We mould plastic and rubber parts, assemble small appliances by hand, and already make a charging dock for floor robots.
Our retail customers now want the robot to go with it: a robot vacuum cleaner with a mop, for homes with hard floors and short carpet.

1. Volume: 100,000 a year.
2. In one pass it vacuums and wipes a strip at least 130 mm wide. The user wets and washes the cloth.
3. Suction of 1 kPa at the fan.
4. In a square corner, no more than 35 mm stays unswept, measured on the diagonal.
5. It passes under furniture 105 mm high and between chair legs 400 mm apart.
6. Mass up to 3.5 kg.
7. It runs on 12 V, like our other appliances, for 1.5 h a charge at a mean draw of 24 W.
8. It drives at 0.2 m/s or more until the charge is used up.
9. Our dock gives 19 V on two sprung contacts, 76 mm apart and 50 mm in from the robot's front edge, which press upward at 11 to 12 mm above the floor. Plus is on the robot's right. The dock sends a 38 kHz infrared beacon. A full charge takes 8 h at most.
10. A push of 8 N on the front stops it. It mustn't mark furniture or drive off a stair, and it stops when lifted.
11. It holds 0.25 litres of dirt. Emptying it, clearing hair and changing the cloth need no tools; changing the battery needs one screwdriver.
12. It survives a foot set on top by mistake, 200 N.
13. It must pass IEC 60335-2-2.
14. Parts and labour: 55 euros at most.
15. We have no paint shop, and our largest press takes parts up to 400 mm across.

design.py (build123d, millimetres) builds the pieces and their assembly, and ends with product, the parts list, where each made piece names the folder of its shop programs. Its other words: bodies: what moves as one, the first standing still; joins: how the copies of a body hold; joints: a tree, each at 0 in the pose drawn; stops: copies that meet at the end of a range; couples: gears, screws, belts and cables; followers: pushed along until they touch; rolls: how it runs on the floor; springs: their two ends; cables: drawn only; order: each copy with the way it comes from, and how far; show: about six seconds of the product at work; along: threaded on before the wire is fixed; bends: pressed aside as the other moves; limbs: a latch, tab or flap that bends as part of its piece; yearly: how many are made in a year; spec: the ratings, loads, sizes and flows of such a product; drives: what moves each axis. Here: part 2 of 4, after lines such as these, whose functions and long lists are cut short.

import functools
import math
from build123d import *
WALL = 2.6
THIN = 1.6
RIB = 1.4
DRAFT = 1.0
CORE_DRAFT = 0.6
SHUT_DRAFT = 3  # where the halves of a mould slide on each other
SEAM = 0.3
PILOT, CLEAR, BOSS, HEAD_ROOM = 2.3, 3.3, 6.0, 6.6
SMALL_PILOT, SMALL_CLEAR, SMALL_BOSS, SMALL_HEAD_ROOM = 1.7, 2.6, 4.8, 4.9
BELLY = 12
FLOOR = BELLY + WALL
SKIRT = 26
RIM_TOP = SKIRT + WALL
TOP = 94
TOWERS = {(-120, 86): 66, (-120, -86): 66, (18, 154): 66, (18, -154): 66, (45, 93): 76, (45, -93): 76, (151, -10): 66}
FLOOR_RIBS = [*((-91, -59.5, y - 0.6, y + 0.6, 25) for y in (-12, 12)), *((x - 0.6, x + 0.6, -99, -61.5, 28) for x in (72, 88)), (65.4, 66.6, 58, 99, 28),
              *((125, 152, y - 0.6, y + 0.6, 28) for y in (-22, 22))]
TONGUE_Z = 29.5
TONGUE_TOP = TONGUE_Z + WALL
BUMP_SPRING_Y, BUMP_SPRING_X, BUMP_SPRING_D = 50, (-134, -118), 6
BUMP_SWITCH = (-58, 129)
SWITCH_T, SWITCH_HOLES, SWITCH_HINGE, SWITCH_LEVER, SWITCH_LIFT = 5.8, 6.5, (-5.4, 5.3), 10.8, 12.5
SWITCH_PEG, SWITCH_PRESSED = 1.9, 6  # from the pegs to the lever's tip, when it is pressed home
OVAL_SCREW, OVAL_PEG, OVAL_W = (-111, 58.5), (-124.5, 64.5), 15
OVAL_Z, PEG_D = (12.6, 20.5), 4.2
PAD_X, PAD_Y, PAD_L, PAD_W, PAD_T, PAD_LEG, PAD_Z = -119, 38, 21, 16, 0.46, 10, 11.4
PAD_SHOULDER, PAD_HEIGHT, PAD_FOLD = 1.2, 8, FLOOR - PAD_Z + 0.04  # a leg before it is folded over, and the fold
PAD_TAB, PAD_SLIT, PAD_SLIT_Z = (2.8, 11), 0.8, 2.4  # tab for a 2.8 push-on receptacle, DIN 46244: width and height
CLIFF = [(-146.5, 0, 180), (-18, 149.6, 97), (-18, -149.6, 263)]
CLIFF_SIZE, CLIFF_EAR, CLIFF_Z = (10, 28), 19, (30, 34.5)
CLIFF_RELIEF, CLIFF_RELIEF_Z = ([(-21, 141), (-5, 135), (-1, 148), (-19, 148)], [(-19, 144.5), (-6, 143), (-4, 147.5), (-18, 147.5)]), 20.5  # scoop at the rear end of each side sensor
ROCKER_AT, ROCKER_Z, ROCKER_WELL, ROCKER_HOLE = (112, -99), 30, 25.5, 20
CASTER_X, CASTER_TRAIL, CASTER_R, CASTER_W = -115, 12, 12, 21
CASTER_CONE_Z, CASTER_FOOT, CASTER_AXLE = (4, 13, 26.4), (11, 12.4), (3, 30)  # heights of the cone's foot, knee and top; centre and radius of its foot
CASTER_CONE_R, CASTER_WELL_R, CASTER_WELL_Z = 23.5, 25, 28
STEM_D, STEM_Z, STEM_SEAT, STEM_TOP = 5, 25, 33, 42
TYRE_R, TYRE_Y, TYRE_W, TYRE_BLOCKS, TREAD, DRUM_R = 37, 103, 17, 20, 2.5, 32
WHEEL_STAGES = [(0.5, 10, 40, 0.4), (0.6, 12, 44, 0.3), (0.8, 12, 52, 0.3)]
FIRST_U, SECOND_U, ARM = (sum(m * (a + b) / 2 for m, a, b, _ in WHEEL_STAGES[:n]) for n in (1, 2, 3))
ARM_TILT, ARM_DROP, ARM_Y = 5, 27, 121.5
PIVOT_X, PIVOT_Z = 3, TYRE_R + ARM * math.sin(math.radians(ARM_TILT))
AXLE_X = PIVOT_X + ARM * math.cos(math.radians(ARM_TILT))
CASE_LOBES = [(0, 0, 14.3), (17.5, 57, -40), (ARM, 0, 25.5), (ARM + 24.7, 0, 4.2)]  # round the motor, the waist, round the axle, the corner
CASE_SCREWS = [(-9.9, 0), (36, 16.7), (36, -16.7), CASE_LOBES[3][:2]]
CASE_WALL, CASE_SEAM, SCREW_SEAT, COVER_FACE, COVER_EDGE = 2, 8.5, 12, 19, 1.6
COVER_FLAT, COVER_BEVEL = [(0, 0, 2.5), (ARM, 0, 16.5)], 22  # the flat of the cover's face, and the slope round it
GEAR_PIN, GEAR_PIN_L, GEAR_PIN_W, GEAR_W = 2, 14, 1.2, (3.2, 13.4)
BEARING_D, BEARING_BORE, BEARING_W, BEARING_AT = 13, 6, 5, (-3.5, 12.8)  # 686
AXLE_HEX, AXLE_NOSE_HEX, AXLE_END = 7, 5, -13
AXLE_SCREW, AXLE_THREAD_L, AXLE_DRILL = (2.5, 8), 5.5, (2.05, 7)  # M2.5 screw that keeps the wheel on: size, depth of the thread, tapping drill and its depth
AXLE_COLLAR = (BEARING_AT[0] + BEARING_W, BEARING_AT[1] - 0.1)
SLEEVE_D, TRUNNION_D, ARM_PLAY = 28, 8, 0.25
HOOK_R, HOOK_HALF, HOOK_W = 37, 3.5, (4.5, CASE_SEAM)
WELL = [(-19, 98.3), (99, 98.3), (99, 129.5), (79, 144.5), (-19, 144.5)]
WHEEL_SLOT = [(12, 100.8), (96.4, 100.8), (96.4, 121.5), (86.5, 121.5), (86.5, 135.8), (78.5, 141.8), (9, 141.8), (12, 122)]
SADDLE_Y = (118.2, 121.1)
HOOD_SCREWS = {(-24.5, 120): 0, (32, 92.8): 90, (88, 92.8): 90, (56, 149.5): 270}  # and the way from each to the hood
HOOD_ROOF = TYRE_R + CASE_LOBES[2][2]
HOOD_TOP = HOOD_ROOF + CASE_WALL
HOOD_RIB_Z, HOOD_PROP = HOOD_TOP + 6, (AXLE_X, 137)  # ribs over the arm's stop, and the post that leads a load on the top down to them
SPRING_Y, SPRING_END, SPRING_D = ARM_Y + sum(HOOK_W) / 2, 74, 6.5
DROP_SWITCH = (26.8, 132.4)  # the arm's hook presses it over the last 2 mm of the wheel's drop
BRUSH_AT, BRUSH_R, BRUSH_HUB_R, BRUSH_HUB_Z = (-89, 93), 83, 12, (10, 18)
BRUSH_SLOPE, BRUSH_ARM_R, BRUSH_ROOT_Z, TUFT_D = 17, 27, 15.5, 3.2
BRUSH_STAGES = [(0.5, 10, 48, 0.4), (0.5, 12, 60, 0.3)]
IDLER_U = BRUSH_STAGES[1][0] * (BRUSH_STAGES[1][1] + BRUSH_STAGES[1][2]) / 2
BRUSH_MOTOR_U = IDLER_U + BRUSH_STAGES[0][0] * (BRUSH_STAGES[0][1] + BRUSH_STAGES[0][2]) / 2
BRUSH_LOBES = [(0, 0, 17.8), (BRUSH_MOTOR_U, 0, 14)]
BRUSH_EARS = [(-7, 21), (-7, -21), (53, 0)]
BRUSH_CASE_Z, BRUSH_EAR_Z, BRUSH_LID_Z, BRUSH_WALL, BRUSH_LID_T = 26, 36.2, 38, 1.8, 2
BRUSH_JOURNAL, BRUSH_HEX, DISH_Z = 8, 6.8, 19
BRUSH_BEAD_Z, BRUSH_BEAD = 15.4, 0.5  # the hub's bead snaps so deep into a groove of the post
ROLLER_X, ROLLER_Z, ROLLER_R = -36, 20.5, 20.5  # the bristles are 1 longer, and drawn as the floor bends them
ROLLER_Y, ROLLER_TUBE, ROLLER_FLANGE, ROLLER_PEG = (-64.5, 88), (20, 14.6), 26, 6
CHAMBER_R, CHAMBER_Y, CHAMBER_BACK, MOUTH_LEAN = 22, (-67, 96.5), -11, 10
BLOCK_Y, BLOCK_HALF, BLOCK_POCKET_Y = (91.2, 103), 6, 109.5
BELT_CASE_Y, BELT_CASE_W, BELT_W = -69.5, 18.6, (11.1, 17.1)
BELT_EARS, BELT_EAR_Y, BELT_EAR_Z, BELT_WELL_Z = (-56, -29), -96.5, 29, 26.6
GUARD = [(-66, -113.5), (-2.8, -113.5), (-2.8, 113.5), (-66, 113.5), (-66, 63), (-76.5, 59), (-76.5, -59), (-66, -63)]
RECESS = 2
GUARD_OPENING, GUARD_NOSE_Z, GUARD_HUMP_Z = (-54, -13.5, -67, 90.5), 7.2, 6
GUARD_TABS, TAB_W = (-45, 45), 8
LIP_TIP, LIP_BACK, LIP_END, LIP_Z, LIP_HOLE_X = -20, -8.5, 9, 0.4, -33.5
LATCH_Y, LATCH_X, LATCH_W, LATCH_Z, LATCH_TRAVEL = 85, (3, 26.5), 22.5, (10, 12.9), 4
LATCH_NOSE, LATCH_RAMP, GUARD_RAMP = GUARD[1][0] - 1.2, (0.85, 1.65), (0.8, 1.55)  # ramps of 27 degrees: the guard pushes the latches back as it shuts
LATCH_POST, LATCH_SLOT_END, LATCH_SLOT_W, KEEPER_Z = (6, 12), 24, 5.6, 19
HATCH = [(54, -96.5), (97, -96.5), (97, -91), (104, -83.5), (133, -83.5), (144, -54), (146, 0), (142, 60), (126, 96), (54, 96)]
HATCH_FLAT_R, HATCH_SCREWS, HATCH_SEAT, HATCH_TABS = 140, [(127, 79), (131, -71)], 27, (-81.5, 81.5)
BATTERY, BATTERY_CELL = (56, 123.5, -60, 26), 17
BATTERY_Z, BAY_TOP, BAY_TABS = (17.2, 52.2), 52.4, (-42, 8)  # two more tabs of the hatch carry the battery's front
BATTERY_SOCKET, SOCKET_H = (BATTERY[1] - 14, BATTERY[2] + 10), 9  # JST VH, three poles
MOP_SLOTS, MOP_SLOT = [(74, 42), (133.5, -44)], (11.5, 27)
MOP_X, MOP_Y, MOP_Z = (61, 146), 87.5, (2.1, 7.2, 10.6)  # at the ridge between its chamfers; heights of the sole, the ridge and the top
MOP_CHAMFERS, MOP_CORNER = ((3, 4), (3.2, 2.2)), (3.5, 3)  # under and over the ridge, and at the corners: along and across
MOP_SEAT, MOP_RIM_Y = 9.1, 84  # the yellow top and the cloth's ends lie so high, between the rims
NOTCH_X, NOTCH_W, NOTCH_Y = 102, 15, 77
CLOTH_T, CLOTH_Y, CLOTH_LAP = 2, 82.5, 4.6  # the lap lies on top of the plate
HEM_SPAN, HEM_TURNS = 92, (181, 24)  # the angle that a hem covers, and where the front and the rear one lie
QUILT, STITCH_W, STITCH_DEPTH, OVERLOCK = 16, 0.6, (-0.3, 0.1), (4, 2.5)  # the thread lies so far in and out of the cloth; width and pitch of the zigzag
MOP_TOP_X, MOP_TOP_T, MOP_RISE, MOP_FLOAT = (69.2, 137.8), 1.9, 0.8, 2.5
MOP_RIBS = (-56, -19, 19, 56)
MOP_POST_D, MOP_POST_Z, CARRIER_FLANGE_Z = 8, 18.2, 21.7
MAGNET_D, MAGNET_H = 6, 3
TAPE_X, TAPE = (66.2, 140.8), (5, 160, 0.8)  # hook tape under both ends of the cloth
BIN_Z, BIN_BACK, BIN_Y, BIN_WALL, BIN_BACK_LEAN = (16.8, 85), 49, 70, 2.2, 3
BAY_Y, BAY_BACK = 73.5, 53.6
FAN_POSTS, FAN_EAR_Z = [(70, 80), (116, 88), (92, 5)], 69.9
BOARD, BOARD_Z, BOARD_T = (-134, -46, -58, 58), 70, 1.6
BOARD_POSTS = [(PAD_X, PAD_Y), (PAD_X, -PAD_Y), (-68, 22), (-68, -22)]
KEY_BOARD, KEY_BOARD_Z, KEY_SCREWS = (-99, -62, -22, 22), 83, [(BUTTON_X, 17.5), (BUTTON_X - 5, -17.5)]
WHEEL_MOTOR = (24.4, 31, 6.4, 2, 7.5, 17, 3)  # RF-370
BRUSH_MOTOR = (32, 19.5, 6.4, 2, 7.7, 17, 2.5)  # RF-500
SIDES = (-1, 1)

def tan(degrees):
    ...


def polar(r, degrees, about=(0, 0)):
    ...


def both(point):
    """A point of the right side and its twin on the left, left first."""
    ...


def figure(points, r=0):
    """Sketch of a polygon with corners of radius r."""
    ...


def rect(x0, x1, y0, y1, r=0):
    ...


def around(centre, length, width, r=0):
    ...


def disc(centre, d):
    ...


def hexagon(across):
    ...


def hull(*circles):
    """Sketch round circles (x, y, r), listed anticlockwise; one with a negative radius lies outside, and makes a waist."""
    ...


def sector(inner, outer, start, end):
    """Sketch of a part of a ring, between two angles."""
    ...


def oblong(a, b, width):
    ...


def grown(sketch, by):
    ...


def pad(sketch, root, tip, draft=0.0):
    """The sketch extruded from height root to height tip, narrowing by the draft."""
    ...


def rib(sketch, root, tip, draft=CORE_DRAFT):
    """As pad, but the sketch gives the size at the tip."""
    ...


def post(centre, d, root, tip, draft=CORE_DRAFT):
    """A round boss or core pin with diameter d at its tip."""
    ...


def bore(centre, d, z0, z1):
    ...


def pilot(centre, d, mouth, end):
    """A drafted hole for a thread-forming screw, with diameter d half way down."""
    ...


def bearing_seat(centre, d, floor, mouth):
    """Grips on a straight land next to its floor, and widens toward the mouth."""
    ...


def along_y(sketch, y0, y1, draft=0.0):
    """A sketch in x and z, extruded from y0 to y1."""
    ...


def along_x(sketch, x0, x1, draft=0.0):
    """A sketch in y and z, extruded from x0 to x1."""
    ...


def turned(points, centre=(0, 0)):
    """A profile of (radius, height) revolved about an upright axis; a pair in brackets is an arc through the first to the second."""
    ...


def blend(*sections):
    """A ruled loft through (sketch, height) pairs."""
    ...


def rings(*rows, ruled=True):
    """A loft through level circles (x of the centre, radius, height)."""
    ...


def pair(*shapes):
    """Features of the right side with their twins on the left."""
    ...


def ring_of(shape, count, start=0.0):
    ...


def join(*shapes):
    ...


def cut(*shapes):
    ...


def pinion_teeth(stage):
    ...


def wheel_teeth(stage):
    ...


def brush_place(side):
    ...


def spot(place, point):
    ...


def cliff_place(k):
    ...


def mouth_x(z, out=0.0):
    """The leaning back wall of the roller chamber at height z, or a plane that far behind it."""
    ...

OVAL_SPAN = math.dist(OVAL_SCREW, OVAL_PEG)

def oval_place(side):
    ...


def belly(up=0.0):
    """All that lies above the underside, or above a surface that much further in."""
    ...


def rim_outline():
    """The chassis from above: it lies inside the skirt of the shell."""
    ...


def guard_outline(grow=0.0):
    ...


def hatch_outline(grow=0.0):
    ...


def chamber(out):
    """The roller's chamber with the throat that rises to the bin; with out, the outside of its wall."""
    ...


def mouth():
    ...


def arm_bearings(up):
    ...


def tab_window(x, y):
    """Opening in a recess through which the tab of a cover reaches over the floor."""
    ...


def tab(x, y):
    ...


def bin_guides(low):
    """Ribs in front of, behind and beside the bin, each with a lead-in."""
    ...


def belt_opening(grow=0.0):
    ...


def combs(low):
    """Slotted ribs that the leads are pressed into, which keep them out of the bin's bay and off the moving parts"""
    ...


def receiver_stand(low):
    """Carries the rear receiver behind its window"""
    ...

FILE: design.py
def make_chassis():
    ledge, low, skin = BELLY + RECESS, BELLY + 1, belly(WALL / 2)
    bay = rect(BATTERY[0] - 0.5, BATTERY[1] + 0.5, BATTERY[2] - 0.5, BATTERY[3] + 0.5, 1)
    well = figure(WELL, 3)
    oval = oval_place(1) * oblong((0, 0), (OVAL_SPAN - 1, 0), OVAL_W + 2 * SEAM)
    latch = rect(GUARD[1][0], LATCH_X[1] + LATCH_TRAVEL, LATCH_Y - LATCH_W / 2 - SEAM, LATCH_Y + LATCH_W / 2 + SEAM, 2)
    latch_slot = rect(LATCH_POST[0], LATCH_SLOT_END, LATCH_Y - LATCH_SLOT_W / 2, LATCH_Y + LATCH_SLOT_W / 2)
    block = rect(ROLLER_X - BLOCK_HALF - SEAM, ROLLER_X + BLOCK_HALF + SEAM, CHAMBER_Y[1] - 4, BLOCK_POCKET_Y)
    block_top = ROLLER_Z + BLOCK_HALF + 0.2
    cliff = around((0, 0), CLIFF_SIZE[0] + 2 * SEAM, CLIFF_SIZE[1] + 2 * SEAM, 2)
    slots = [around(at, MOP_SLOT[0] + 3.6, MOP_SLOT[1] + 1, 2) for at in MOP_SLOTS]
    slot_top = CARRIER_FLANGE_Z + 2 + MOP_RISE
    brush_ears = [spot(brush_place(side), ear)[:2] for side in SIDES for ear in BRUSH_EARS]
    cliff_ears = [spot(cliff_place(k), (0, -CLIFF_EAR))[:2] for k in range(len(CLIFF))]
    belt_ears = [(x, BELT_EAR_Y) for x in BELT_EARS]
    hood_ears = [at for ear in HOOD_SCREWS for at in both(ear)]
    cored_posts = [(at, BOARD_Z) for at in BOARD_POSTS] + [(at, FAN_EAR_Z) for at in FAN_POSTS]
    bosses = [(at, PIVOT_Z) for at in hood_ears] + [(at, BRUSH_EAR_Z) for at in brush_ears] + [(at, BELT_EAR_Z) for at in belt_ears]
    (x0, x1), y = BUMP_SPRING_X, BUMP_SPRING_Y
    with BuildPart() as chassis:
        join(pad(rim_outline(), BELLY - 1, RIM_TOP) & belly())
        cut(belly(WALL))

        # Walls over the recesses and pockets of the underside
        above = [pad(guard_outline(SEAM + WALL), low, ledge + WALL, DRAFT), pad(hatch_outline(SEAM + WALL), low, 40) - belly(RECESS + WALL), *chamber(WALL),
                 rib(grown(bay, WALL), low, BAY_TOP + WALL), rib(grown(block, 2), low, block_top + 2), rib(belt_opening(2), low, BELT_WELL_Z),
                 *(rib(grown(slot, RIB), low, slot_top + 2) for slot in slots),
                 post((CASTER_X, 0), 2 * (CASTER_WELL_R + 2), low, CASTER_WELL_Z + WALL), post((CASTER_X, 0), 15, CASTER_WELL_Z, STEM_SEAT + 2), post((CASTER_X, 0), STEM_D + 4, STEM_SEAT, STEM_TOP),
                 post(ROCKER_AT, ROCKER_WELL + 3.6, low, ROCKER_Z + 2),
                 *(post(at, HEAD_ROOM + 2.4, low, seam) for at, seam in TOWERS.items()), *(post(at, 6.6, low, top) for at, top in cored_posts),
                 *(post(at, HEAD_ROOM + 7, low, HATCH_SEAT + 2) for at in HATCH_SCREWS), *(post(at, BOSS, HATCH_SEAT, HATCH_SEAT + 10) for at in HATCH_SCREWS),
                 *(cliff_place(k) * rib(grown(cliff, RIB), low, CLIFF_Z[1] - 2) for k in range(len(CLIFF))), *(post(at, SMALL_BOSS, low, CLIFF_Z[1]) for at in cliff_ears),
                 *(post(at, BOSS - 0.4, low, top) for at, top in bosses)]
        above += pair(blend((grown(figure(CLIFF_RELIEF[0]), 2), low), (grown(figure(CLIFF_RELIEF[1]), 2), CLIFF_RELIEF_Z + 2)), oval_place(1) * pad(rect(OVAL_SPAN + 3, OVAL_SPAN + 10.6, -4.8, 4.8, 1), low, SKIRT + 1.8, DRAFT),
                      turned([(0, low), (29, low), (17, DISH_Z + WALL), (0, DISH_Z + WALL)], BRUSH_AT), rib(grown(oval, THIN), low, OVAL_Z[1] + 2),
                      post(OVAL_SCREW, BOSS, OVAL_Z[1], OVAL_Z[1] + 9), post(OVAL_PEG, PEG_D + 4, OVAL_Z[1], TONGUE_Z - 0.1),
                      pad(grown(latch, RIB), low, FLOOR + 0.8), rib(grown(latch_slot, RIB), low, KEEPER_Z - 0.2),
                      rib(well, low, PIVOT_Z) - pad(grown(well, -CASE_WALL), PIVOT_Z, low, CORE_DRAFT),
                      rib(rect(WELL[0][0] + 1, WHEEL_SLOT[0][0] - 0.6, *SADDLE_Y), low, PIVOT_Z),
                      rib(rect(mouth_x(ledge, WALL) - 0.5, BAY_BACK + 1, BAY_Y, BAY_Y + RIB), low, BAY_TOP),  # side of the bin's bay
                      rib(rect(41, 49, 94, WELL[0][1] + 1), low, PIVOT_Z - 1),  # ties a tower to the wheel's well
                      rib(rect(0, BIN_BACK - 4, 50, 50 + RIB), low, BIN_Z[0]),
                      *(rib(figure([(x0 + 5, y + k * 4), (x0 + 8, y + k * 3.4), (x1 + RIB, y + k * 3.4), (x1 + RIB, y + k * 4.9), (x0 + 5, y + k * 4.9)]), low, TONGUE_TOP + 2.5) for k in SIDES),  # pocket of a bumper spring
                      rib(rect(x1, x1 + RIB, y - 4, y + 4), low, TONGUE_TOP + 2.5), rib(rect(x0 + 5, x1 + 1, y - 0.55, y + 0.55), low, TONGUE_Z + WALL / 2 - BUMP_SPRING_D / 2 - 0.2),
                      rib(around(BUMP_SWITCH, 2.8, 12), low, TONGUE_Z + WALL / 2 - SWITCH_T / 2),
                      *(bore((BUMP_SWITCH[0], BUMP_SWITCH[1] + k * SWITCH_HOLES / 2), SWITCH_PEG, TONGUE_Z - 3, TONGUE_Z + 4) for k in SIDES),
                      rib(around((BUMP_SWITCH[0] - SWITCH_PRESSED + 4.15, BUMP_SWITCH[1] + 12), 8, 2.2), low, TONGUE_TOP))  # takes a knock from the side off the switch
        above += [rib(rect(BAY_BACK, BAY_BACK + RIB, y0, y1), low, BAY_TOP) for y0, y1 in ((-BAY_Y - RIB, BATTERY[2] - 1.5), (BATTERY[3] + 1.5, BAY_Y + RIB))]
        above += [rib(rect(x0, x1, y0, y1), low, top) for x0, x1, y0, y1, top in FLOOR_RIBS] + bin_guides(low) + combs(low) + receiver_stand(low)
        join(*(feature & skin for feature in above))

        # Recesses and pockets, from below
        under = BELLY - 1
        cut(pad(guard_outline(SEAM), under, ledge), pad(hatch_outline(SEAM), under, 40) - belly(RECESS), *pair(pad(latch, under, LATCH_Z[1] + 0.1)))
        cut(*chamber(0), rib(bay, under, BAY_TOP), rib(block, under, block_top), rib(belt_opening(), under, BELT_WELL_Z), *(rib(slot, under, slot_top) for slot in slots),
            post((CASTER_X, 0), 2 * CASTER_WELL_R, under, CASTER_WELL_Z), post((CASTER_X, 0), 11, under, STEM_SEAT), post(ROCKER_AT, ROCKER_WELL, under, ROCKER_Z),
            *(post(at, HEAD_ROOM - 0.4, under, seam - 2.2) for at, seam in TOWERS.items()), *(post(at, 3.8, under, top - 11) for at, top in cored_posts),
            *(post(at, HEAD_ROOM + 3.6, under, HATCH_SEAT) for at in HATCH_SCREWS), *(cliff_place(k) * rib(cliff, under, CLIFF_Z[1] - 2) for k in range(len(CLIFF))),
            *pair(turned([(0, under), (27, under), (15, DISH_Z), (0, DISH_Z)], BRUSH_AT), rib(oval, under, OVAL_Z[1]), rib(latch_slot, under, KEEPER_Z),
                  pad(around((PAD_X, PAD_Y), PAD_L + 7, PAD_W + 8, 2), under, BELLY + 0.6) - pad(around((PAD_X, PAD_Y), PAD_L - 2.4, PAD_W, 1), under, BELLY + 1)))
        cut(*pair(oval_place(1) * pad(rect(OVAL_SPAN + 5, OVAL_SPAN + 9.2, -3.2, 3.2, 1), under, SKIRT - 0.4, DRAFT),  # notch for prising the oval out
                  blend((figure(CLIFF_RELIEF[0]), under + 1.5), (figure(CLIFF_RELIEF[1]), CLIFF_RELIEF_Z))))
        cut(*mouth(), along_y(hull((ROLLER_X, ROLLER_Z, 5), (ROLLER_X, under, 5.6)), BELT_CASE_Y, CHAMBER_Y[0] + 1))

        # Openings and holes
        cut(*pair(rib(figure(WHEEL_SLOT, 1.5), RIM_TOP + 0.5, under), *arm_bearings(1), bore(BRUSH_AT, BRUSH_JOURNAL + 4.4, under, DISH_Z + WALL),
                  pilot(OVAL_SCREW, PILOT, OVAL_Z[1], OVAL_Z[1] + 9), post(OVAL_PEG, PEG_D + 0.2, OVAL_Z[1], TONGUE_Z),
                  *(pad(around((PAD_X + k * (PAD_L / 2 - 0.5), PAD_Y), 1.2, PAD_LEG), under, FLOOR + 0.2) for k in SIDES)))
        cut(*(part for y in GUARD_TABS for part in tab_window(GUARD[5][0], y)), *(part for y in HATCH_TABS + BAY_TABS for part in tab_window(HATCH[0][0], y)),
            *(rib(rect(HATCH[0][0] - 3, HATCH[0][0] - 0.1, y - TAB_W / 2 - 0.6, y + TAB_W / 2 + 0.6), BAY_TOP + WALL + 1, FLOOR + 2.6) for y in BAY_TABS),
            bore((CASTER_X, 0), STEM_D + 0.2, STEM_SEAT, STEM_TOP), bore(ROCKER_AT, ROCKER_HOLE, ROCKER_Z, ROCKER_Z + 2), bore(BATTERY_SOCKET, 17, BAY_TOP, BAY_TOP + WALL),
            *(bore(at, CLEAR, seam - 3, seam) for at, seam in TOWERS.items()), *(pilot(at, PILOT, top, top - 9.5) for at, top in cored_posts),
            *(pilot(at, PILOT, HATCH_SEAT, HATCH_SEAT + 10) for at in HATCH_SCREWS), *(pilot(at, SMALL_PILOT, CLIFF_Z[1], CLIFF_Z[1] - 6.5) for at in cliff_ears),
            *(pilot(at, PILOT, top, top - 10) for at, top in bosses))
    return chassis.part


def pad_strip(height, opening):
    """The pad's strip bent round a rectangle of this height, less the opening; the middle of each leg stays upright as a tab."""
    width, tip = PAD_TAB
    with BuildPart() as strip:
        join(along_y(rect(-PAD_L / 2, PAD_L / 2, 0, height, 2 * PAD_T), -PAD_W / 2, PAD_W / 2))
        cut(along_y(rect(-PAD_L / 2 + PAD_T, PAD_L / 2 - PAD_T, PAD_T, height - PAD_T, PAD_T), -PAD_W, PAD_W), opening)
        cut(*pair(pad(rect(-20, 20, PAD_LEG / 2 - 0.1, 20), PAD_SHOULDER, 22)), pad(around((0, 0), 40, width + 2 * PAD_SLIT), PAD_SLIT_Z, 22))
        join(*(pad(around((k * (PAD_L - PAD_T) / 2, 0), PAD_T, width), PAD_SLIT_Z, tip) for k in SIDES))
    return strip.part


def make_charging_pad():
    """Its two legs go through the floor, and their ears are folded over; the lead is pushed on to a tab."""
    folded = PAD_HEIGHT - (PAD_FOLD - PAD_T) - 0.75 * math.pi * PAD_T
    with BuildPart() as contact:
        add(pad_strip(PAD_FOLD + PAD_T, pad(around((0, 0), PAD_L - 4 * PAD_T - 2 * folded, 30), 1, 22)))
    return contact.part


# ---------------------------------------------------------------- hatch and mop

def hatch_skin(up):
    return turned([(0, BELLY + up), (HATCH_FLAT_R - up / 5, BELLY + up), (170, BELLY + 12.5 + 1.1 * up), (170, 50), (0, 50)])


def make_hatch():
    with BuildPart() as hatch:
        join(pad(hatch_outline(), 30, BELLY - 1, CORE_DRAFT) & hatch_skin(0))
        cut(belly(RECESS), pad(hatch_outline(-1.8), 30, BELLY, CORE_DRAFT) & hatch_skin(RECESS))
        join(*(tab(HATCH[0][0], y) for y in HATCH_TABS + BAY_TABS), *(post(at, HEAD_ROOM + 2.8, BELLY, HATCH_SEAT) & hatch_skin(1) for at in HATCH_SCREWS),
             *(rib(around(at, MOP_SLOT[0] + 2 * RIB, MOP_SLOT[1] - 0.6, 1), BELLY, CARRIER_FLANGE_Z - MOP_FLOAT) & hatch_skin(1) for at in MOP_SLOTS),
             *(rib(rect(BATTERY[0] + 2, BATTERY[1] - 2, y - RIB / 2, y + RIB / 2), BELLY + 1, BATTERY_Z[0]) for y in (BATTERY[2] + 10, BATTERY[3] - 10)),
             *(rib(rect(x - RIB / 2, x + RIB / 2, BATTERY[2] + 2, BATTERY[3] - 2), BELLY + 1, BATTERY_Z[0]) for x in (BATTERY[0] + 8, BATTERY[1] - 8)))
        cut(*(post(at, HEAD_ROOM, BELLY, HATCH_SEAT - 2) for at in HATCH_SCREWS), *(bore(at, CLEAR, BELLY, HATCH_SEAT) for at in HATCH_SCREWS),
            *(rib(around(at, MOP_SLOT[0], MOP_SLOT[1] - 3.4, 0.8), BELLY, CARRIER_FLANGE_Z - MOP_FLOAT) for at in MOP_SLOTS))
        cut(pad(around(MOP_SLOTS[0], MOP_SLOT[0] + 1.2, MOP_SLOT[1] - 2.6, 0.8), CARRIER_FLANGE_Z, BATTERY_Z[0], CORE_DRAFT))  # lets the hatch swing over the front carrier
    return hatch.part


def make_mop_carrier():
    """Floats in a slot of the hatch, and holds a post of the mop by a magnet."""
    foot, top = BELLY + 2, CARRIER_FLANGE_Z + 2
    with BuildPart() as carrier:
        join(pad(around((0, 0), MOP_SLOT[0] - 0.5, MOP_SLOT[1] - 3.9, 1), CARRIER_FLANGE_Z, foot, CORE_DRAFT), pad(around((0, 0), MOP_SLOT[0] + 2.8, MOP_SLOT[1] - 1, 2), CARRIER_FLANGE_Z, top))
        cut(post((0, 0), MOP_POST_D + 0.3, BELLY, MOP_POST_Z), post((0, 0), MOP_POST_D + 0.3, foot, foot + 1.5, 27), bore((0, 0), MAGNET_D + 0.1, MOP_POST_Z, MOP_POST_Z + MAGNET_H),
            *pair(pad(rect(-3.8, 3.8, 5.8, 10, 0.6), top, foot + THIN, DRAFT)))
    return carrier.part


def mop_outline(along=0.0, across=0.0):
    """The plate from above, with its corners cut off."""
    x0, x1, y, (a, b) = MOP_X[0] + along, MOP_X[1] - along, MOP_Y - across, MOP_CORNER
    right = [(x1, y - b), (x1 - a, y), (x0 + a, y), (x0, y - b)]
    return figure(right + [(x, -y) for x, y in right[::-1]])


def make_mop_plate():
    (low, ridge, high), (under, over) = MOP_Z, MOP_CHAMFERS
    x0, x1, floor, centre = MOP_TOP_X[0] + 1, MOP_TOP_X[1] - 1, low + WALL, sum(MOP_X) / 2
    room = blend((rect(x0 + 0.2, x1 - 0.2, 2 - MOP_RIM_Y, MOP_RIM_Y - 2, 1), floor), (rect(x0, x1, 0.2 - MOP_RIM_Y, MOP_RIM_Y - 0.2, 1), MOP_SEAT))
    ribs = [rib(around((centre, 0), RIB, 2 * NOTCH_Y), low, MOP_SEAT), *(rib(rect(*MOP_X, y - RIB / 2, y + RIB / 2), low, MOP_SEAT) for y in MOP_RIBS),
            *pair(rib(rect(NOTCH_X - NOTCH_W / 2 - THIN, NOTCH_X + NOTCH_W / 2 + THIN, NOTCH_Y - THIN, MOP_Y), low, MOP_SEAT))]
    notch = figure([(NOTCH_Y, low - 1), (MOP_Y - 0.8, low - 1), (MOP_Y - 0.9, ridge - 0.7), (MOP_RIM_Y - 1, MOP_SEAT - 0.9), (MOP_RIM_Y - 1.1, MOP_SEAT), (NOTCH_Y + 0.2, MOP_SEAT)])
    with BuildPart() as plate:
        join(blend((mop_outline(*under), low), (mop_outline(), ridge), (mop_outline(*over), high)))
        cut(rib(rect(MOP_X[0] - 1, MOP_X[1] + 1, -MOP_RIM_Y, MOP_RIM_Y), high + 1, MOP_SEAT, 2), room.cut(*ribs))
        cut(*(pad(around((x, 0), TAPE[0] + 0.4, TAPE[1] + 1), MOP_SEAT - TAPE[2], high) for x in TAPE_X),
            *(pad(around((x - 0.5 * side, 0), 3.6, TAPE[1] - 4, 1), low, MOP_SEAT - WALL, 2) for x, side in zip(TAPE_X, SIDES)))
        cut(*pair(along_x(notch, *MOP_X) & pad(around((NOTCH_X, MOP_Y), NOTCH_W, 40), low - 1, high, 2)))  # notches for the fingers
    return plate.part


def make_mop_top():
    top = MOP_SEAT + MOP_TOP_T
    with BuildPart() as plate:
        join(pad(rect(*MOP_TOP_X, SEAM / 2 - MOP_RIM_Y, MOP_RIM_Y - SEAM / 2, 2), MOP_SEAT, top))
        r, end = MOP_POST_D / 2, MOP_POST_Z - 0.8  # each post ends in a cone, and its magnet stands out of that, so that it finds the carrier's funnel
        join(*(turned([(0, top - 0.5), (r + 0.07, top - 0.5), (r, end - 1), (r - 0.5, end), (0, end)], at) for at in MOP_SLOTS))
        join(*pair(*(post((x, MOP_RIBS[-1] - 1.9), 2, top - 0.5, MOP_SEAT - 2) for x in (MOP_TOP_X[0] + 2.3, MOP_TOP_X[1] - 2.3))))  # locate it between the ribs for welding
        cut(*(bore(at, MAGNET_D + 0.1, MOP_POST_Z - MAGNET_H, MOP_POST_Z) for at in MOP_SLOTS))
    return plate.part


WRAP_R = (MOP_SEAT - MOP_Z[0]) / 2
WRAPS = [(x - side * (WRAP_R - 0.4), MOP_SEAT - WRAP_R) for x, side in zip(MOP_X, SIDES)]  # the cloth curls about these points, in x and z
HEMS = [Pos(x, 0, z) * Rot(0, -turn, 0) for (x, z), turn in zip(WRAPS, HEM_TURNS)]


def cloth_layer(inner, outer, y0, y1):
    """What lies between two distances from the cloth's back, all round the plate."""
    return along_y(oblong(*WRAPS, 2 * (WRAP_R + outer)) - oblong(*WRAPS, 2 * (WRAP_R + inner)), y0, y1)


def hem_layer(inner, outer, y0, y1, span=HEM_SPAN):
    return along_y(sector(WRAP_R + CLOTH_T + inner, WRAP_R + CLOTH_T + outer, -span / 2, span / 2), y0, y1)


def make_mop_cloth():
    with BuildPart() as cloth:
        join(cloth_layer(0, CLOTH_T, -CLOTH_Y, CLOTH_Y))
        cut(pad(rect(WRAPS[0][0] + CLOTH_LAP, WRAPS[1][0] - CLOTH_LAP, -MOP_Y, MOP_Y), MOP_SEAT - 1, 20))
    return cloth.part


def make_cloth_hem():
    """A second layer, sewn on where the cloth wraps an edge of the plate."""
    with BuildPart() as hem:
        join(hem_layer(0, CLOTH_T, -CLOTH_Y, CLOTH_Y))
    return hem.part


def make_stitching():
    """The thread of the quilting, the hems and the overlocked side edges; the stitches of a seam are drawn as one line"""
    (inner, outer), (width, pitch), half = (CLOTH_T + depth for depth in STITCH_DEPTH), OVERLOCK, STITCH_W / 2
    (front, middle), (rear, _) = WRAPS
    sole, edge = (MOP_Z[0] - outer, MOP_Z[0] - inner), CLOTH_Y - width
    lines = [k * QUILT for k in range(-4, 5)] + [side * y for side in SIDES for y in (edge, CLOTH_Y - 0.4)]
    points = [(front + k * pitch, edge + k % 2 * (width - 0.4)) for k in range(int((rear - front) / pitch) + 1)]
    zigzag = figure([(x - half, y) for x, y in points[:1]] + [(x, y + 0.55) for x, y in points[1:-1]] + [points[-1]] + [(x, y - 0.55) for x, y in points[-2:0:-1]])
    with BuildPart() as thread:
        join(*(cloth_layer(inner, outer, y - half, y + half) & pad(rect(0, 200, -MOP_Y, MOP_Y), -1, middle) for y in lines))
        join(*(pad(around(((front + rear) / 2 + k * QUILT, 0), STITCH_W, 2 * edge), *sole) for k in range(-2, 3)), *pair(pad(zigzag & rect(0, 200, edge, CLOTH_Y - 0.4), *sole)))
        join(*(hem * part for hem in HEMS for part in (hem_layer(inner, outer, -edge, edge, 5), *(hem_layer(inner, outer, y - half, y + half) for y in lines[:-4] + [-edge, edge]))))
    return thread.part


# ---------------------------------------------------------------- roller guard

def guard_nose(inset):
    """The skid round the opening, and the hump under the roller's drive."""
    top = BELLY + 0.5 + 2 * inset
    skid = blend((rect(-64 + inset, -5.5 - inset / 2, -80 + inset, 111 - inset), top), (rect(-56.5 + inset / 2, -7.5 - inset, -78.5 + inset, 104 - inset / 2), GUARD_NOSE_Z + inset))
    hump = blend((rect(-64 + inset, -7 - inset, -112 + inset, -70 + inset), top), (rect(ROLLER_X - 8 + inset / 3, ROLLER_X + 8 - inset / 3, -110 + inset, -77.5 + 4.7 * inset), GUARD_HUMP_Z + 1.25 * inset))
    return [skid, hump]

def guard_ramp():
    back, ledge = GUARD[1][0], BELLY + RECESS
    return [(back - GUARD_RAMP[0], ledge), (back, ledge - GUARD_RAMP[1])]


def latch_ramp():
    return [(LATCH_NOSE, LATCH_Z[0] + LATCH_RAMP[1]), (LATCH_NOSE + LATCH_RAMP[0], LATCH_Z[0])]


def make_guard():
    x0, x1, y0, y1 = GUARD_OPENING
    middle, ledge, rest = sum(ROLLER_Y) / 2, BELLY + RECESS, ROLLER_Z - BLOCK_HALF - 0.2
    with BuildPart() as guard:
        join(pad(guard_outline(), BELLY, ledge), *guard_nose(0))
        cut(*guard_nose(1.8), along_y(figure([*guard_ramp(), (GUARD[1][0], ledge)]), -120, 120))
        cut(pad(rect(x0, x1, y0, y1, 1), GUARD_NOSE_Z, ledge, -DRAFT))
        join(pad(rect(x0 - 1, x1 + 1, middle - 1.5, middle + 1.5), GUARD_NOSE_Z, GUARD_NOSE_Z + 2.4), *(tab(GUARD[5][0], y) for y in GUARD_TABS))
        # The roller's bearing block rests on two ribs, and a third keeps it from sliding out of its drive
        join(*(rib(rect(ROLLER_X + k * 3.5 - 0.6, ROLLER_X + k * 3.5 + 0.6, BLOCK_Y[0] + 2, BLOCK_Y[1] + 1), GUARD_NOSE_Z + 1, rest) for k in SIDES),
             rib(rect(ROLLER_X - 4.1, ROLLER_X + 4.1, BLOCK_Y[1] + 0.4, BLOCK_Y[1] + 2), GUARD_NOSE_Z + 1, ROLLER_Z - 1))
    return guard.part


def lip_ramp():
    """The blade's upper face, up which the roller flicks the dirt."""
    return [(LIP_TIP, LIP_Z + 0.3), (GUARD_OPENING[1], GUARD_NOSE_Z)]


def blade_span():
    x0, x1, y0, y1 = GUARD_OPENING
    return pad(rect(x0, x1 + 3, y0 + 1, y1 - 1), GUARD_NOSE_Z, LIP_Z, SHUT_DRAFT)


def make_guard_lip():
    x0, x1, y0, y1 = GUARD_OPENING
    foot = GUARD_NOSE_Z - THIN
    blade = figure([*lip_ramp(), (x1 + 1, GUARD_NOSE_Z), (x1 + 1, foot), (LIP_TIP + 0.9, LIP_Z), (LIP_TIP, LIP_Z)])
    skirt = figure([(x0 + 2, foot + 0.1), (x1 + 1.5, foot + 0.1), (x1 - 0.5, LIP_Z + 2.3), (x0 + 8, LIP_Z + 2.3)])
    with BuildPart() as lip:
        join(pad(rect(x0 + 1, LIP_BACK, y0 - LIP_END, y1 + LIP_END, 1.5), foot, GUARD_NOSE_Z))
        cut(pad(rect(x0, x1, y0, y1), 0, BELLY), *(bore((LIP_HOLE_X, y), 1.6, 0, BELLY) for y in (y0 - 6.5, y1 + 6.5)))
        join(along_y(blade, y0, y1) & blade_span(), along_y(skirt, y0 - 3, y0 - 0.8), along_y(skirt, y1 + 0.8, y1 + 3))
    return lip.part


def make_latch():
    (x0, x1), (low, high) = LATCH_X, LATCH_Z
    with BuildPart() as latch:
        join(pad(rect(x0, x1, -LATCH_W / 2, LATCH_W / 2, 3), low, high), pad(rect(LATCH_NOSE, x0 + 1, -7.5, 7.5, 1.5), low, BELLY - 0.1))
        cut(along_y(figure([*latch_ramp(), (LATCH_NOSE, low)]), -8, 8))
        join(rib(rect(LATCH_POST[0] + 0.1, LATCH_POST[1], -LATCH_SLOT_W / 2 + SEAM, LATCH_SLOT_W / 2 - SEAM), high - 0.5, KEEPER_Z))
        cut(bore((sum(LATCH_POST) / 2, 0), SMALL_PILOT, high - 0.4, KEEPER_Z))
        cut(*(pad(figure([(x, -9), (x + 5, 0), (x, 9), (x + 2, 9), (x + 7, 0), (x + 2, -9)]), low, low + 0.6) for x in (x0 + 3, x0 + 8.5, x0 + 14)))  # grip
    return latch.part


def make_latch_keeper():
    with BuildPart() as keeper:
        join(pad(rect(LATCH_POST[0] - 2, LATCH_SLOT_END - 2, -4.2, 4.2, 1.5), KEEPER_Z, KEEPER_Z + THIN))
        cut(bore((sum(LATCH_POST) / 2, 0), SMALL_CLEAR, KEEPER_Z, KEEPER_Z + THIN))
    return keeper.part


# ---------------------------------------------------------------- wheel modules
# The arm's pieces have the pivot at their origin, the axle on x, and z outboard.

def arm_place(side):
    return Pos(PIVOT_X, side * ARM_Y, PIVOT_Z) * Rot(0, ARM_TILT, 0) * Rot(-90 * side, 0, 0)


def case_outline(grow=0.0, corner=True):
    motor, waist, axle, tip = ((x, y, r + grow) for x, y, r in CASE_LOBES)
    return hull(motor, (waist[0], -waist[1], waist[2]), axle, *([tip, axle] if corner else []), waist)


def cover_body(inset=0.0):
    """The cover's outside: a flat face, a bevel that is widest at the corner, and a round edge; with an inset, the room in it."""
    low, face = CASE_SEAM - 1, COVER_FACE - inset
    flat = hull(*((x, y, r + (face - low) / tan(COVER_BEVEL) - inset / 5) for x, y, r in COVER_FLAT))
    with BuildPart() as body:
        join(pad(case_outline(-inset, not inset), CASE_SEAM, COVER_FACE + 1, 2) & pad(flat, low, face, 90 - COVER_BEVEL))
        walls = [wall for wall in body.faces() if abs(wall.normal_at().Z) < 0.2]
        fillet([edge for wall in walls for edge in wall.edges() if edge.bounding_box().min.Z > CASE_SEAM + 1], 1 if inset else COVER_EDGE)
    return body.part


def make_left_gear_case():
    seat = BEARING_AT[0]
    hook = Rot(0, 0, ARM_TILT) * rect(-HOOK_HALF, HOOK_HALF, 12.6, HOOK_R + 3.5, 1.2)
    with BuildPart() as case:
        join(pad(case_outline(), CASE_SEAM, 0, DRAFT))
        cut(pad(case_outline(-CASE_WALL, False), CASE_SEAM, CASE_WALL, DRAFT))
        fillet(case.faces().filter_by(Plane.XY).sort_by(Axis.Z)[1].edges(), 0.9)
        join(pad(hook, HOOK_W[1], HOOK_W[0], DRAFT), pad(rect(38, 45, -29.5, -18, 1.5), CASE_SEAM, 3, DRAFT) - pad(case_outline(-1), 0, CASE_SEAM))
        cut(pad(rect(39.6, 43.4, -27.9, -24.5, 0.5), CASE_SEAM, 4.5, DRAFT))
        join(*(post(at, SMALL_BOSS, CASE_WALL - 0.3, CASE_SEAM, DRAFT) for at in CASE_SCREWS), post((0, 0), SLEEVE_D - 0.2, 0.5, -6), post((ARM, 0), BEARING_D + 3.6, 0.5, seat - 1),
             *(post((u, 0), 4.6, 1, GEAR_W[0] - 0.2, 0) for u in (FIRST_U, SECOND_U)))
        cut(post((0, 0), WHEEL_MOTOR[0] + 0.2, -6, 0), bore((0, 0), WHEEL_MOTOR[2] + 0.1, 0, CASE_WALL), *(bore(at, WHEEL_MOTOR[6] + 0.3, 0, CASE_WALL) for at in motor_screws(WHEEL_MOTOR)))
        cut(*bearing_seat((ARM, 0), BEARING_D - 0.04, seat, CASE_WALL), bore((ARM, 0), BEARING_D - 2, seat - 1, seat),
            *(bore((u, 0), GEAR_PIN - 0.02, GEAR_PIN_W, CASE_SEAM) for u in (FIRST_U, SECOND_U)), *(pilot(at, SMALL_PILOT, CASE_SEAM, 1.2) for at in CASE_SCREWS),
            bore(polar(HOOK_R, 90 + ARM_TILT), 2.4, 0, CASE_SEAM))
    return case.part


def make_right_gear_case():
    with BuildPart() as case:
        add(make_left_gear_case())
        mirror(about=Plane.XZ, mode=Mode.REPLACE)
    return case.part


def make_gear_cover():
    inside, seat = COVER_FACE - CASE_WALL, BEARING_AT[1] + BEARING_W
    collar = WELL[3][1] - CASE_WALL - SEAM - ARM_Y
    eyes = [oblong((FIRST_U - 0.12, 0), (FIRST_U + 0.12, 0), GEAR_PIN + 0.05), disc((SECOND_U, 0), GEAR_PIN + 0.05)]  # the slot takes up the scatter between the pins
    bosses = [*(post(at, SMALL_BOSS + 0.8, COVER_FACE, CASE_SEAM, 10) for at in CASE_SCREWS), post((ARM, 0), BEARING_D + 3.2, COVER_FACE, BEARING_AT[1] + 0.8),
              *(post((u, 0), 4.6, COVER_FACE, GEAR_W[1] + 0.2) for u in (FIRST_U, SECOND_U))]
    with BuildPart() as cover:
        join(cover_body())
        cut(cover_body(CASE_WALL).cut(*bosses))
        join(post((0, 0), TRUNNION_D + 3, inside + 0.3, collar), post((0, 0), TRUNNION_D, collar, collar + 3))
        cut(*bearing_seat((ARM, 0), BEARING_D - 0.04, seat, BEARING_AT[1]), bore((ARM, 0), BEARING_D - 1.6, seat, COVER_FACE),
            post((0, 0), 4.8, GEAR_W[1], collar + 1.2), *(pad(eye, GEAR_W[1], GEAR_PIN_W + GEAR_PIN_L + 0.1) for eye in eyes),
            *(post(at, SMALL_CLEAR - 0.25, CASE_SEAM, SCREW_SEAT) for at in CASE_SCREWS), *(post(at, SMALL_HEAD_ROOM - 0.4, COVER_FACE, SCREW_SEAT) for at in CASE_SCREWS))
    return cover.part


PINION_L, PINION_BORE = 4, 2


def make_motor_pinion():
    with BuildPart() as pinion:
        join(pad(pinion_teeth(WHEEL_STAGES[0]), 0, PINION_L))
        cut(bore((0, 0), PINION_BORE, 0, PINION_L), post((0, 0), PINION_BORE - 0.1, PINION_L, PINION_L - 0.2, 45))
    return pinion.part


def make_first_gear():
    low, high = GEAR_W
    with BuildPart() as gear:
        join(pad(wheel_teeth(WHEEL_STAGES[0]), low, low + 3.4), pad(pinion_teeth(WHEEL_STAGES[1]), low + 3.4, high))
        cut(bore((0, 0), GEAR_PIN + 0.15, low, high))
    return gear.part


def make_second_gear():
    low, high = GEAR_W
    with BuildPart() as gear:
        join(pad(pinion_teeth(WHEEL_STAGES[2]), low, high - 3.7), pad(wheel_teeth(WHEEL_STAGES[1]), high - 3.7, high))
        cut(bore((0, 0), GEAR_PIN + 0.15, low, high))
    return gear.part


def axle_hexagon(across):
    return Rot(0, 0, 15) * hexagon(across)


def make_axle_gear():
    low, high, hub = GEAR_W[0] + 0.2, GEAR_W[1] - 4.2, (BEARING_AT[0] + BEARING_W + 0.8, BEARING_AT[1] - 0.6)
    web = (low + high) / 2
    with BuildPart() as gear:
        join(pad(wheel_teeth(WHEEL_STAGES[2]), low, high))
        cut(post((0, 0), 33.5, low, web - 1.1, 2), post((0, 0), 33.5, high, web + 1.1, 2))
        join(post((0, 0), 11.6, web, hub[0]), post((0, 0), 11.6, web, hub[1]))
        cut(pad(axle_hexagon(AXLE_HEX - 0.04), *hub))
    return gear.part


def make_wheel_axle():
    """One hexagon drives the wheel, the other is driven by the gear."""
    end, shoulder, r = BEARING_AT[1] + BEARING_W, BEARING_AT[0] - 1, AXLE_NOSE_HEX / math.sqrt(3) + 0.02
    nose = turned([(0, AXLE_END), (r - 0.7, AXLE_END), (r, AXLE_END + 0.7), (r, shoulder), (0, shoulder)])
    with BuildPart() as axle:
        join(turned([(0, shoulder), (r, shoulder), (BEARING_BORE / 2, BEARING_AT[0] - 0.5), (BEARING_BORE / 2, end - 0.4), (BEARING_BORE / 2 - 0.4, end), (0, end)]),
             pad(axle_hexagon(AXLE_HEX), *AXLE_COLLAR), pad(axle_hexagon(AXLE_NOSE_HEX), AXLE_END, shoulder) & nose)
        cut(bore((0, 0), AXLE_SCREW[0], AXLE_END, AXLE_END + AXLE_THREAD_L), bore((0, 0), AXLE_DRILL[0], AXLE_END, AXLE_END + AXLE_DRILL[1]))
    return axle.part


WHEEL_FACE = ARM_Y - TYRE_Y - TYRE_W  # gap between the gear case and the wheel
HUB_NOSE = 2 - WHEEL_FACE - TYRE_W  # the screw's head lies on it, flush with the tyre


def tyre_keys():
    return ring_of(pad(rect(DRUM_R - 0.7, DRUM_R + 0.6, -1.2, 1.2), -WHEEL_FACE - 1, 3 - WHEEL_FACE - TYRE_W, DRAFT), TYRE_BLOCKS // 2, 90 / TYRE_BLOCKS)


def make_wheel_hub():
    """Closed toward the arm, dished and ribbed toward the middle of the robot."""
    out, inner = -WHEEL_FACE, -WHEEL_FACE - TYRE_W
    dish = BEARING_AT[0] - 1.5
    curve = [polar(4, 0), polar(18, 9), polar(DRUM_R - 1.5, 26)]
    spoke = Face(Edge.make_three_point_arc(*curve).offset_2d(0.55))
    with BuildPart() as hub:
        join(turned([(0, out), (DRUM_R + 0.8, out), (DRUM_R + 0.8, out - 1.2), (DRUM_R, out - 1.2), (DRUM_R - 0.2, inner), (DRUM_R - 1.8, inner), (DRUM_R - 2.1, out - 2),
                     (11.4, out - 2), (11, dish - 2), (5, dish - 2), (4.8, HUB_NOSE), (0, HUB_NOSE)]))
        join(*ring_of(rib(spoke, out - 1, inner + 3.5, 1.5), 8), *tyre_keys())
        cut(post((0, 0), 18.4, out, dish, 6.5), pad(axle_hexagon(AXLE_NOSE_HEX - 0.08), AXLE_END, out), post((0, 0), AXLE_SCREW[0] + 0.3, inner, AXLE_END))
    return hub.part


def make_tyre():
    out, inner = -WHEEL_FACE, -WHEEL_FACE - TYRE_W
    middle, half = (out + inner) / 2, 360 / TYRE_BLOCKS / 2
    notch = figure([(TYRE_R - TREAD, -1.8), (TYRE_R + 1, -2.7), (TYRE_R + 1, 2.7), (TYRE_R - TREAD, 1.8)], 0.5)
    with BuildPart() as tyre:
        join(turned([(DRUM_R - 0.2, inner), (TYRE_R - 1.6, inner), (TYRE_R - 0.4, inner + 1.4), (TYRE_R, middle), (TYRE_R - 0.4, out - 1.4), (TYRE_R - 1.6, out), (DRUM_R + 0.8, out),
                     (DRUM_R + 0.8, out - 1.2), (DRUM_R, out - 1.2)]))
        cut(*tyre_keys(), *ring_of(pad(notch, out + 1, middle + 0.7), TYRE_BLOCKS), *ring_of(pad(notch, inner - 1, middle - 0.7), TYRE_BLOCKS, half))
    return tyre.part


def make_right_wheel_hood():
    well = figure(WELL, 3)
    y0, y1, top = WELL[0][1] + 0.5, ARM_Y + 2.2, 2 * TYRE_R + 4
    drop = math.radians(ARM_DROP)
    stop = PIVOT_X + HOOK_HALF / math.cos(drop) + (HOOD_TOP - PIVOT_Z) * math.tan(drop)
    hook_z = PIVOT_Z + HOOK_R
    with BuildPart() as hood:
        join(pad(well, PIVOT_Z, HOOD_TOP, CORE_DRAFT), blend((rect(AXLE_X - 31.5, AXLE_X + 31.5, y0 - 0.2, y1), HOOD_TOP), (rect(AXLE_X - 15.5, AXLE_X + 15.5, y0, y1 - 0.2), top)))
        join(*(pad(oblong(at, polar(6, way, at), 7), PIVOT_Z, PIVOT_Z + WALL) for at, way in HOOD_SCREWS.items()))
        join(*(rib(rect(AXLE_X + k * 3.5 - 0.7, AXLE_X + k * 3.5 + 0.7, y1 - 1, WELL[3][1] - 0.6), HOOD_TOP - 1, HOOD_RIB_Z) for k in SIDES))
        cut(pad(grown(well, -CASE_WALL), PIVOT_Z, HOOD_ROOF, CORE_DRAFT), blend((rect(AXLE_X - 30.7, AXLE_X + 30.7, y0 + 1.8, y1 - 2), HOOD_ROOF), (rect(AXLE_X - 14.7, AXLE_X + 14.7, y0 + 2, y1 - 2.2), top - 2)))
        join(rib(rect(WELL[0][0] + 1, PIVOT_X + SLEEVE_D / 2 + 2.4, *SADDLE_Y), HOOD_ROOF + 0.5, PIVOT_Z),
             rib(rect(SPRING_END, SPRING_END + 3, SPRING_Y - 3, SPRING_Y + 3, 0.6), HOOD_ROOF + 1, hook_z + 3.5),  # the spring's anchor
             *(bore((DROP_SWITCH[0], DROP_SWITCH[1] + k * SWITCH_HOLES / 2), SWITCH_PEG, HOOD_ROOF + 1, HOOD_TOP + SWITCH_T) for k in SIDES))
        gusset = figure([(SPRING_END + 2, HOOD_ROOF + 1), (SPRING_END + 12, HOOD_ROOF + 1), (SPRING_END + 2, hook_z)])
        join(*(along_y(gusset, SPRING_Y - 4, SPRING_Y + 4) & rib(around((SPRING_END, SPRING_Y + 2.3 * k), 30, 1.1), HOOD_ROOF, hook_z) for k in SIDES))
        cut(*arm_bearings(-1), pad(rect(PIVOT_X - HOOK_HALF - 0.8, stop, SPRING_Y - 2.6, SPRING_Y + 2.6), HOOD_ROOF - 0.1, HOOD_TOP), *(bore(at, CLEAR, PIVOT_Z, PIVOT_Z + WALL) for at in HOOD_SCREWS),
            rib(rect(SPRING_END - 1, SPRING_END + 4, SPRING_Y - 0.6, SPRING_Y + 0.6), hook_z + 4, hook_z - 0.4, 2))
    return hood.part


def make_left_wheel_hood():
    with BuildPart() as hood:
        add(make_right_wheel_hood())
        mirror(about=Plane.XZ, mode=Mode.REPLACE)
    return hood.part


# Coil springs: wire, outer diameter, active coils, free length, fitted length
WHEEL_SPRING = (0.7, SPRING_D, 52, 47, SPRING_END - 0.2 - PIVOT_X - HOOK_HALF)  # its hooks reach on past the fitted length, into the eye of the arm and round the anchor
WHEEL_SPRING_TENSION = 2  # N, wound in; with it the robot's weight still keeps the arm on its stop while the wheel pulls
BUMPER_SPRING = (0.45, BUMP_SPRING_D, 8, 21, BUMP_SPRING_X[1] - BUMP_SPRING_X[0] - 0.06)
LATCH_SPRING = (0.45, 5, 7, 16, LATCH_SLOT_END - LATCH_POST[1] - 0.06)
BUTTON_SPRING = (0.7, 16, 2.5, 13, TOP - 1.2 - KEY_BOARD_Z - BOARD_T)


def coil(spring):
    wire, outer, _, _, fitted = spring
    with BuildPart() as tube:
        with BuildSketch():
            Circle(outer / 2)
            Circle(outer / 2 - wire, mode=Mode.SUBTRACT)
        extrude(amount=fitted)
    return tube.part


def make_wheel_spring():
    return coil(WHEEL_SPRING)


def make_bumper_spring():
    return coil(BUMPER_SPRING)


def make_latch_spring():
    return coil(LATCH_SPRING)


def make_button_spring():
    return coil(BUTTON_SPRING)


# ---------------------------------------------------------------- caster

def caster_tunnel(out=0.0):
    """The room for the roller, open at the back; with out, the outside of its wall."""
    half, front, r = CASTER_W / 2 + 0.4 + out, CASTER_TRAIL - CASTER_R - 0.7 - out, CASTER_R + 0.7 + out
    corners = [(front + 3.6, -half), (40, -half), (40, half), (front + 3.6, half)]
    plan = Face(Wire([Edge.make_three_point_arc(corners[-1], (front, 0), corners[0]), *Wire.make_polygon(corners, close=False).edges()]))
    arch = [polar(r, at, (CASTER_TRAIL - 0.5, CASTER_R)) for at in (90, 135, 180)]
    side = Face(Wire([Edge.make_three_point_arc(*arch), *Wire.make_polygon([arch[-1], (arch[-1][0], 0), (45, 0), (45, arch[0][1]), arch[0]], close=False).edges()]))
    return rib(plan, 1, CASTER_WELL_Z) & along_y(side, -20, 20)


def make_caster_cone():
    (foot, knee, top), (foot_x, foot_r) = CASTER_CONE_Z, CASTER_FOOT

    def body(inset):
        shoulder = knee + 0.8 * inset
        return post((0, 0), 2 * (CASTER_CONE_R - inset), top + inset, shoulder, DRAFT).fuse(rings((0, CASTER_CONE_R - inset, shoulder), (foot_x - inset / 4, foot_r - 0.8 * inset, foot + 1.1 * inset)))

    boss = post((0, 0), STEM_D + 3.2, foot, STEM_SEAT - 0.05)
    with BuildPart() as cone:
        join(body(0))
        cut(body(1.8).cut(caster_tunnel(1.7), boss, rib(around((CASTER_TRAIL, 0), 5.2, 60), foot, CASTER_R + 2.6)))  # the rib carries the axle
        join(post((0, 0), STEM_D + 3.2, top - 1, STEM_SEAT - 0.05))
        cut(post((0, 0), STEM_D - 0.6, STEM_Z, knee + 4.5).cut(caster_tunnel(1.7)))  # cores the boss under the stem
        cut(caster_tunnel(), bore((0, 0), STEM_D - 0.08, STEM_Z, STEM_SEAT), along_y(disc((CASTER_TRAIL, CASTER_R), CASTER_AXLE[0] - 0.04), -30, 30))
    return cone.part


def make_caster_roller():
    """A barrel, cored from both ends."""
    half = CASTER_W / 2
    end = CASTER_R - 3.6
    with BuildPart() as roller:
        join(turned([(1.7, -half), (end, -half), [(CASTER_R, 0), (end, half)], (1.7, half), (1.58, 0)]))
        cut(*(turned([(3.1, k * (half + 0.1)), (end - 1.1, k * (half + 0.1)), (end - 1.2, k * 1.2), (3.3, k * 1.2)]) for k in SIDES))
    return roller.part


STEM_L = STEM_TOP + SEAM - STEM_Z
STEM_PROFILE = [(0, 0), (STEM_D / 2 - 0.4, 0), (STEM_D / 2, 0.4), (STEM_D / 2, STEM_L), (4, STEM_L), (4, STEM_L + 1.3), (3.6, STEM_L + 1.7), (0, STEM_L + 1.7)]


def make_caster_stem():
    with BuildPart() as stem:
        join(turned(STEM_PROFILE))
    return stem.part


# ---------------------------------------------------------------- side brushes
# These pieces have the brush's axis at their origin, and the motor on x.

BRUSH_FLOOR = BRUSH_CASE_Z + BRUSH_WALL
BRUSH_GEAR_Z = (BRUSH_FLOOR + 0.5, BRUSH_FLOOR + 4.6, BRUSH_LID_Z - 2.4)
BRUSH_POST_END, BRUSH_HOLLOW_Z = BRUSH_HUB_Z[0] + 3.4, BRUSH_HUB_Z[0] + 2.2


def brush_outline(grow=0.0):
    return hull(*((x, y, r + grow) for x, y, r in BRUSH_LOBES))


def brush_ears(z0, z1):
    return [pad(oblong(at, (0.72 * at[0], 0.72 * at[1]), 7.4), z0, z1) for at in BRUSH_EARS]


def make_brush_case():
    with BuildPart() as case:
        join(pad(brush_outline(), BRUSH_LID_Z, BRUSH_CASE_Z, DRAFT), *brush_ears(BRUSH_EAR_Z, BRUSH_LID_Z), post((0, 0), BRUSH_JOURNAL + 3.6, BRUSH_FLOOR, DISH_Z + 0.5))
        cut(pad(brush_outline(-THIN), BRUSH_LID_Z, BRUSH_FLOOR, DRAFT))
        join(post((IDLER_U, 0), 4.4, BRUSH_FLOOR - 1, BRUSH_FLOOR + 0.3, 0), post((0, 0), BRUSH_JOURNAL + 3, BRUSH_FLOOR - 1, BRUSH_FLOOR + 0.3, 0), post((IDLER_U, 0), 4.4, BRUSH_FLOOR - 1, BRUSH_CASE_Z - 1, 0))
        cut(post((0, 0), BRUSH_JOURNAL + 0.25, BRUSH_FLOOR + 0.4, DISH_Z), bore((IDLER_U, 0), GEAR_PIN - 0.02, BRUSH_CASE_Z + 0.4, BRUSH_LID_Z), *(bore(at, CLEAR, BRUSH_EAR_Z, BRUSH_LID_Z) for at in BRUSH_EARS))
    return case.part


def make_brush_case_lid():
    top, boss = BRUSH_LID_Z + BRUSH_LID_T, BRUSH_GEAR_Z[2] + 0.3
    with BuildPart() as lid:
        join(pad(brush_outline(), BRUSH_LID_Z, top), *brush_ears(BRUSH_LID_Z, top), pad(brush_outline(-THIN + 0.02), BRUSH_LID_Z, BRUSH_LID_Z - 1.6, DRAFT) - pad(brush_outline(-THIN - 1), BRUSH_LID_Z, BRUSH_LID_Z - 2))
        join(post((0, 0), 7, top - 1, boss), post((IDLER_U, 0), 4.4, top - 1, boss))
        cut(bore((0, 0), 4.2, boss, top - 1), bore((IDLER_U, 0), GEAR_PIN + 0.05, boss, top - 1.2), bore((BRUSH_MOTOR_U, 0), BRUSH_MOTOR[2] + 0.1, BRUSH_LID_Z, top),
            *(bore((BRUSH_MOTOR_U, y), BRUSH_MOTOR[6] + 0.3, BRUSH_LID_Z, top) for _, y in motor_screws(BRUSH_MOTOR)), *(bore(at, CLEAR, BRUSH_LID_Z, top) for at in BRUSH_EARS))
    return lid.part


def make_brush_idler():
    low, step, high = BRUSH_GEAR_Z
    with BuildPart() as gear:
        join(pad(pinion_teeth(BRUSH_STAGES[1]), low, step), pad(wheel_teeth(BRUSH_STAGES[0]), step, high))
        cut(bore((0, 0), GEAR_PIN + 0.15, low, high))
    return gear.part


def brush_bead(play=0.0):
    """The ring between the groove of the post and the corners of its hexagon."""
    z, r = BRUSH_BEAD_Z, BRUSH_HEX / 2 - BRUSH_BEAD + play
    return turned([(r, z - 0.2), (r + 1.3, z - 1), (r + 1.3, z + 1.2), (r, z + 0.2)])


def make_brush_gear():
    """The output gear with its journals, and the six-sided post that the brush is pushed on to."""
    low, step, high = BRUSH_GEAR_Z
    with BuildPart() as gear:
        join(pad(wheel_teeth(BRUSH_STAGES[1]), low, step - 0.4), post((0, 0), BRUSH_JOURNAL, low, BRUSH_HUB_Z[1]), pad(hexagon(BRUSH_HEX), BRUSH_HUB_Z[1], BRUSH_POST_END),
             bore((0, 0), 6, step - 0.4, high + 0.1), bore((0, 0), 3.95, high, BRUSH_LID_Z + 0.4))
        tip = turned([(BRUSH_HEX / 2 - BRUSH_BEAD, BRUSH_POST_END), (5, BRUSH_POST_END), (5, BRUSH_POST_END + 2)])
        cut(post((0, 0), 2.4, BRUSH_POST_END, high - 1.5), brush_bead(), tip)
    return gear.part


def tuft_place(k):
    """Along x lies an arm of the hub, sloping to the floor."""
    return Rot(0, 0, 120 * k) * Pos(BRUSH_HUB_R - 2, 0, BRUSH_ROOT_Z - 2.5) * Rot(0, BRUSH_SLOPE, 0)


ARM_LENGTH = (BRUSH_ARM_R - BRUSH_HUB_R + 2) / math.cos(math.radians(BRUSH_SLOPE))


def make_brush_hub():
    low, high = BRUSH_HUB_Z
    with BuildPart() as hub:
        join(turned([(0, low), (BRUSH_HUB_R - 1.5, low), (BRUSH_HUB_R, low + 2.4), (BRUSH_HUB_R - 0.2, high), (0, high)]))
        join(*(tuft_place(k) * along_x(around((0, 0), 6.4, 5.4, 1.6), -1, ARM_LENGTH + 2, DRAFT) & bore((0, 0), 2 * BRUSH_ARM_R, 0, high) for k in range(3)))
        cut(Rot(0, 0, 30) * pad(hexagon(14), low - 3, BRUSH_HOLLOW_Z, 3), pad(hexagon(BRUSH_HEX + 0.05), BRUSH_POST_END, high) - brush_bead(0.03), *pair(bore((0, 5.8), 1.5, low, high)),
            *(tuft_place(k) * along_x(disc((0, 0), TUFT_D), 3, ARM_LENGTH + 2) for k in range(3)))
    return hub.part
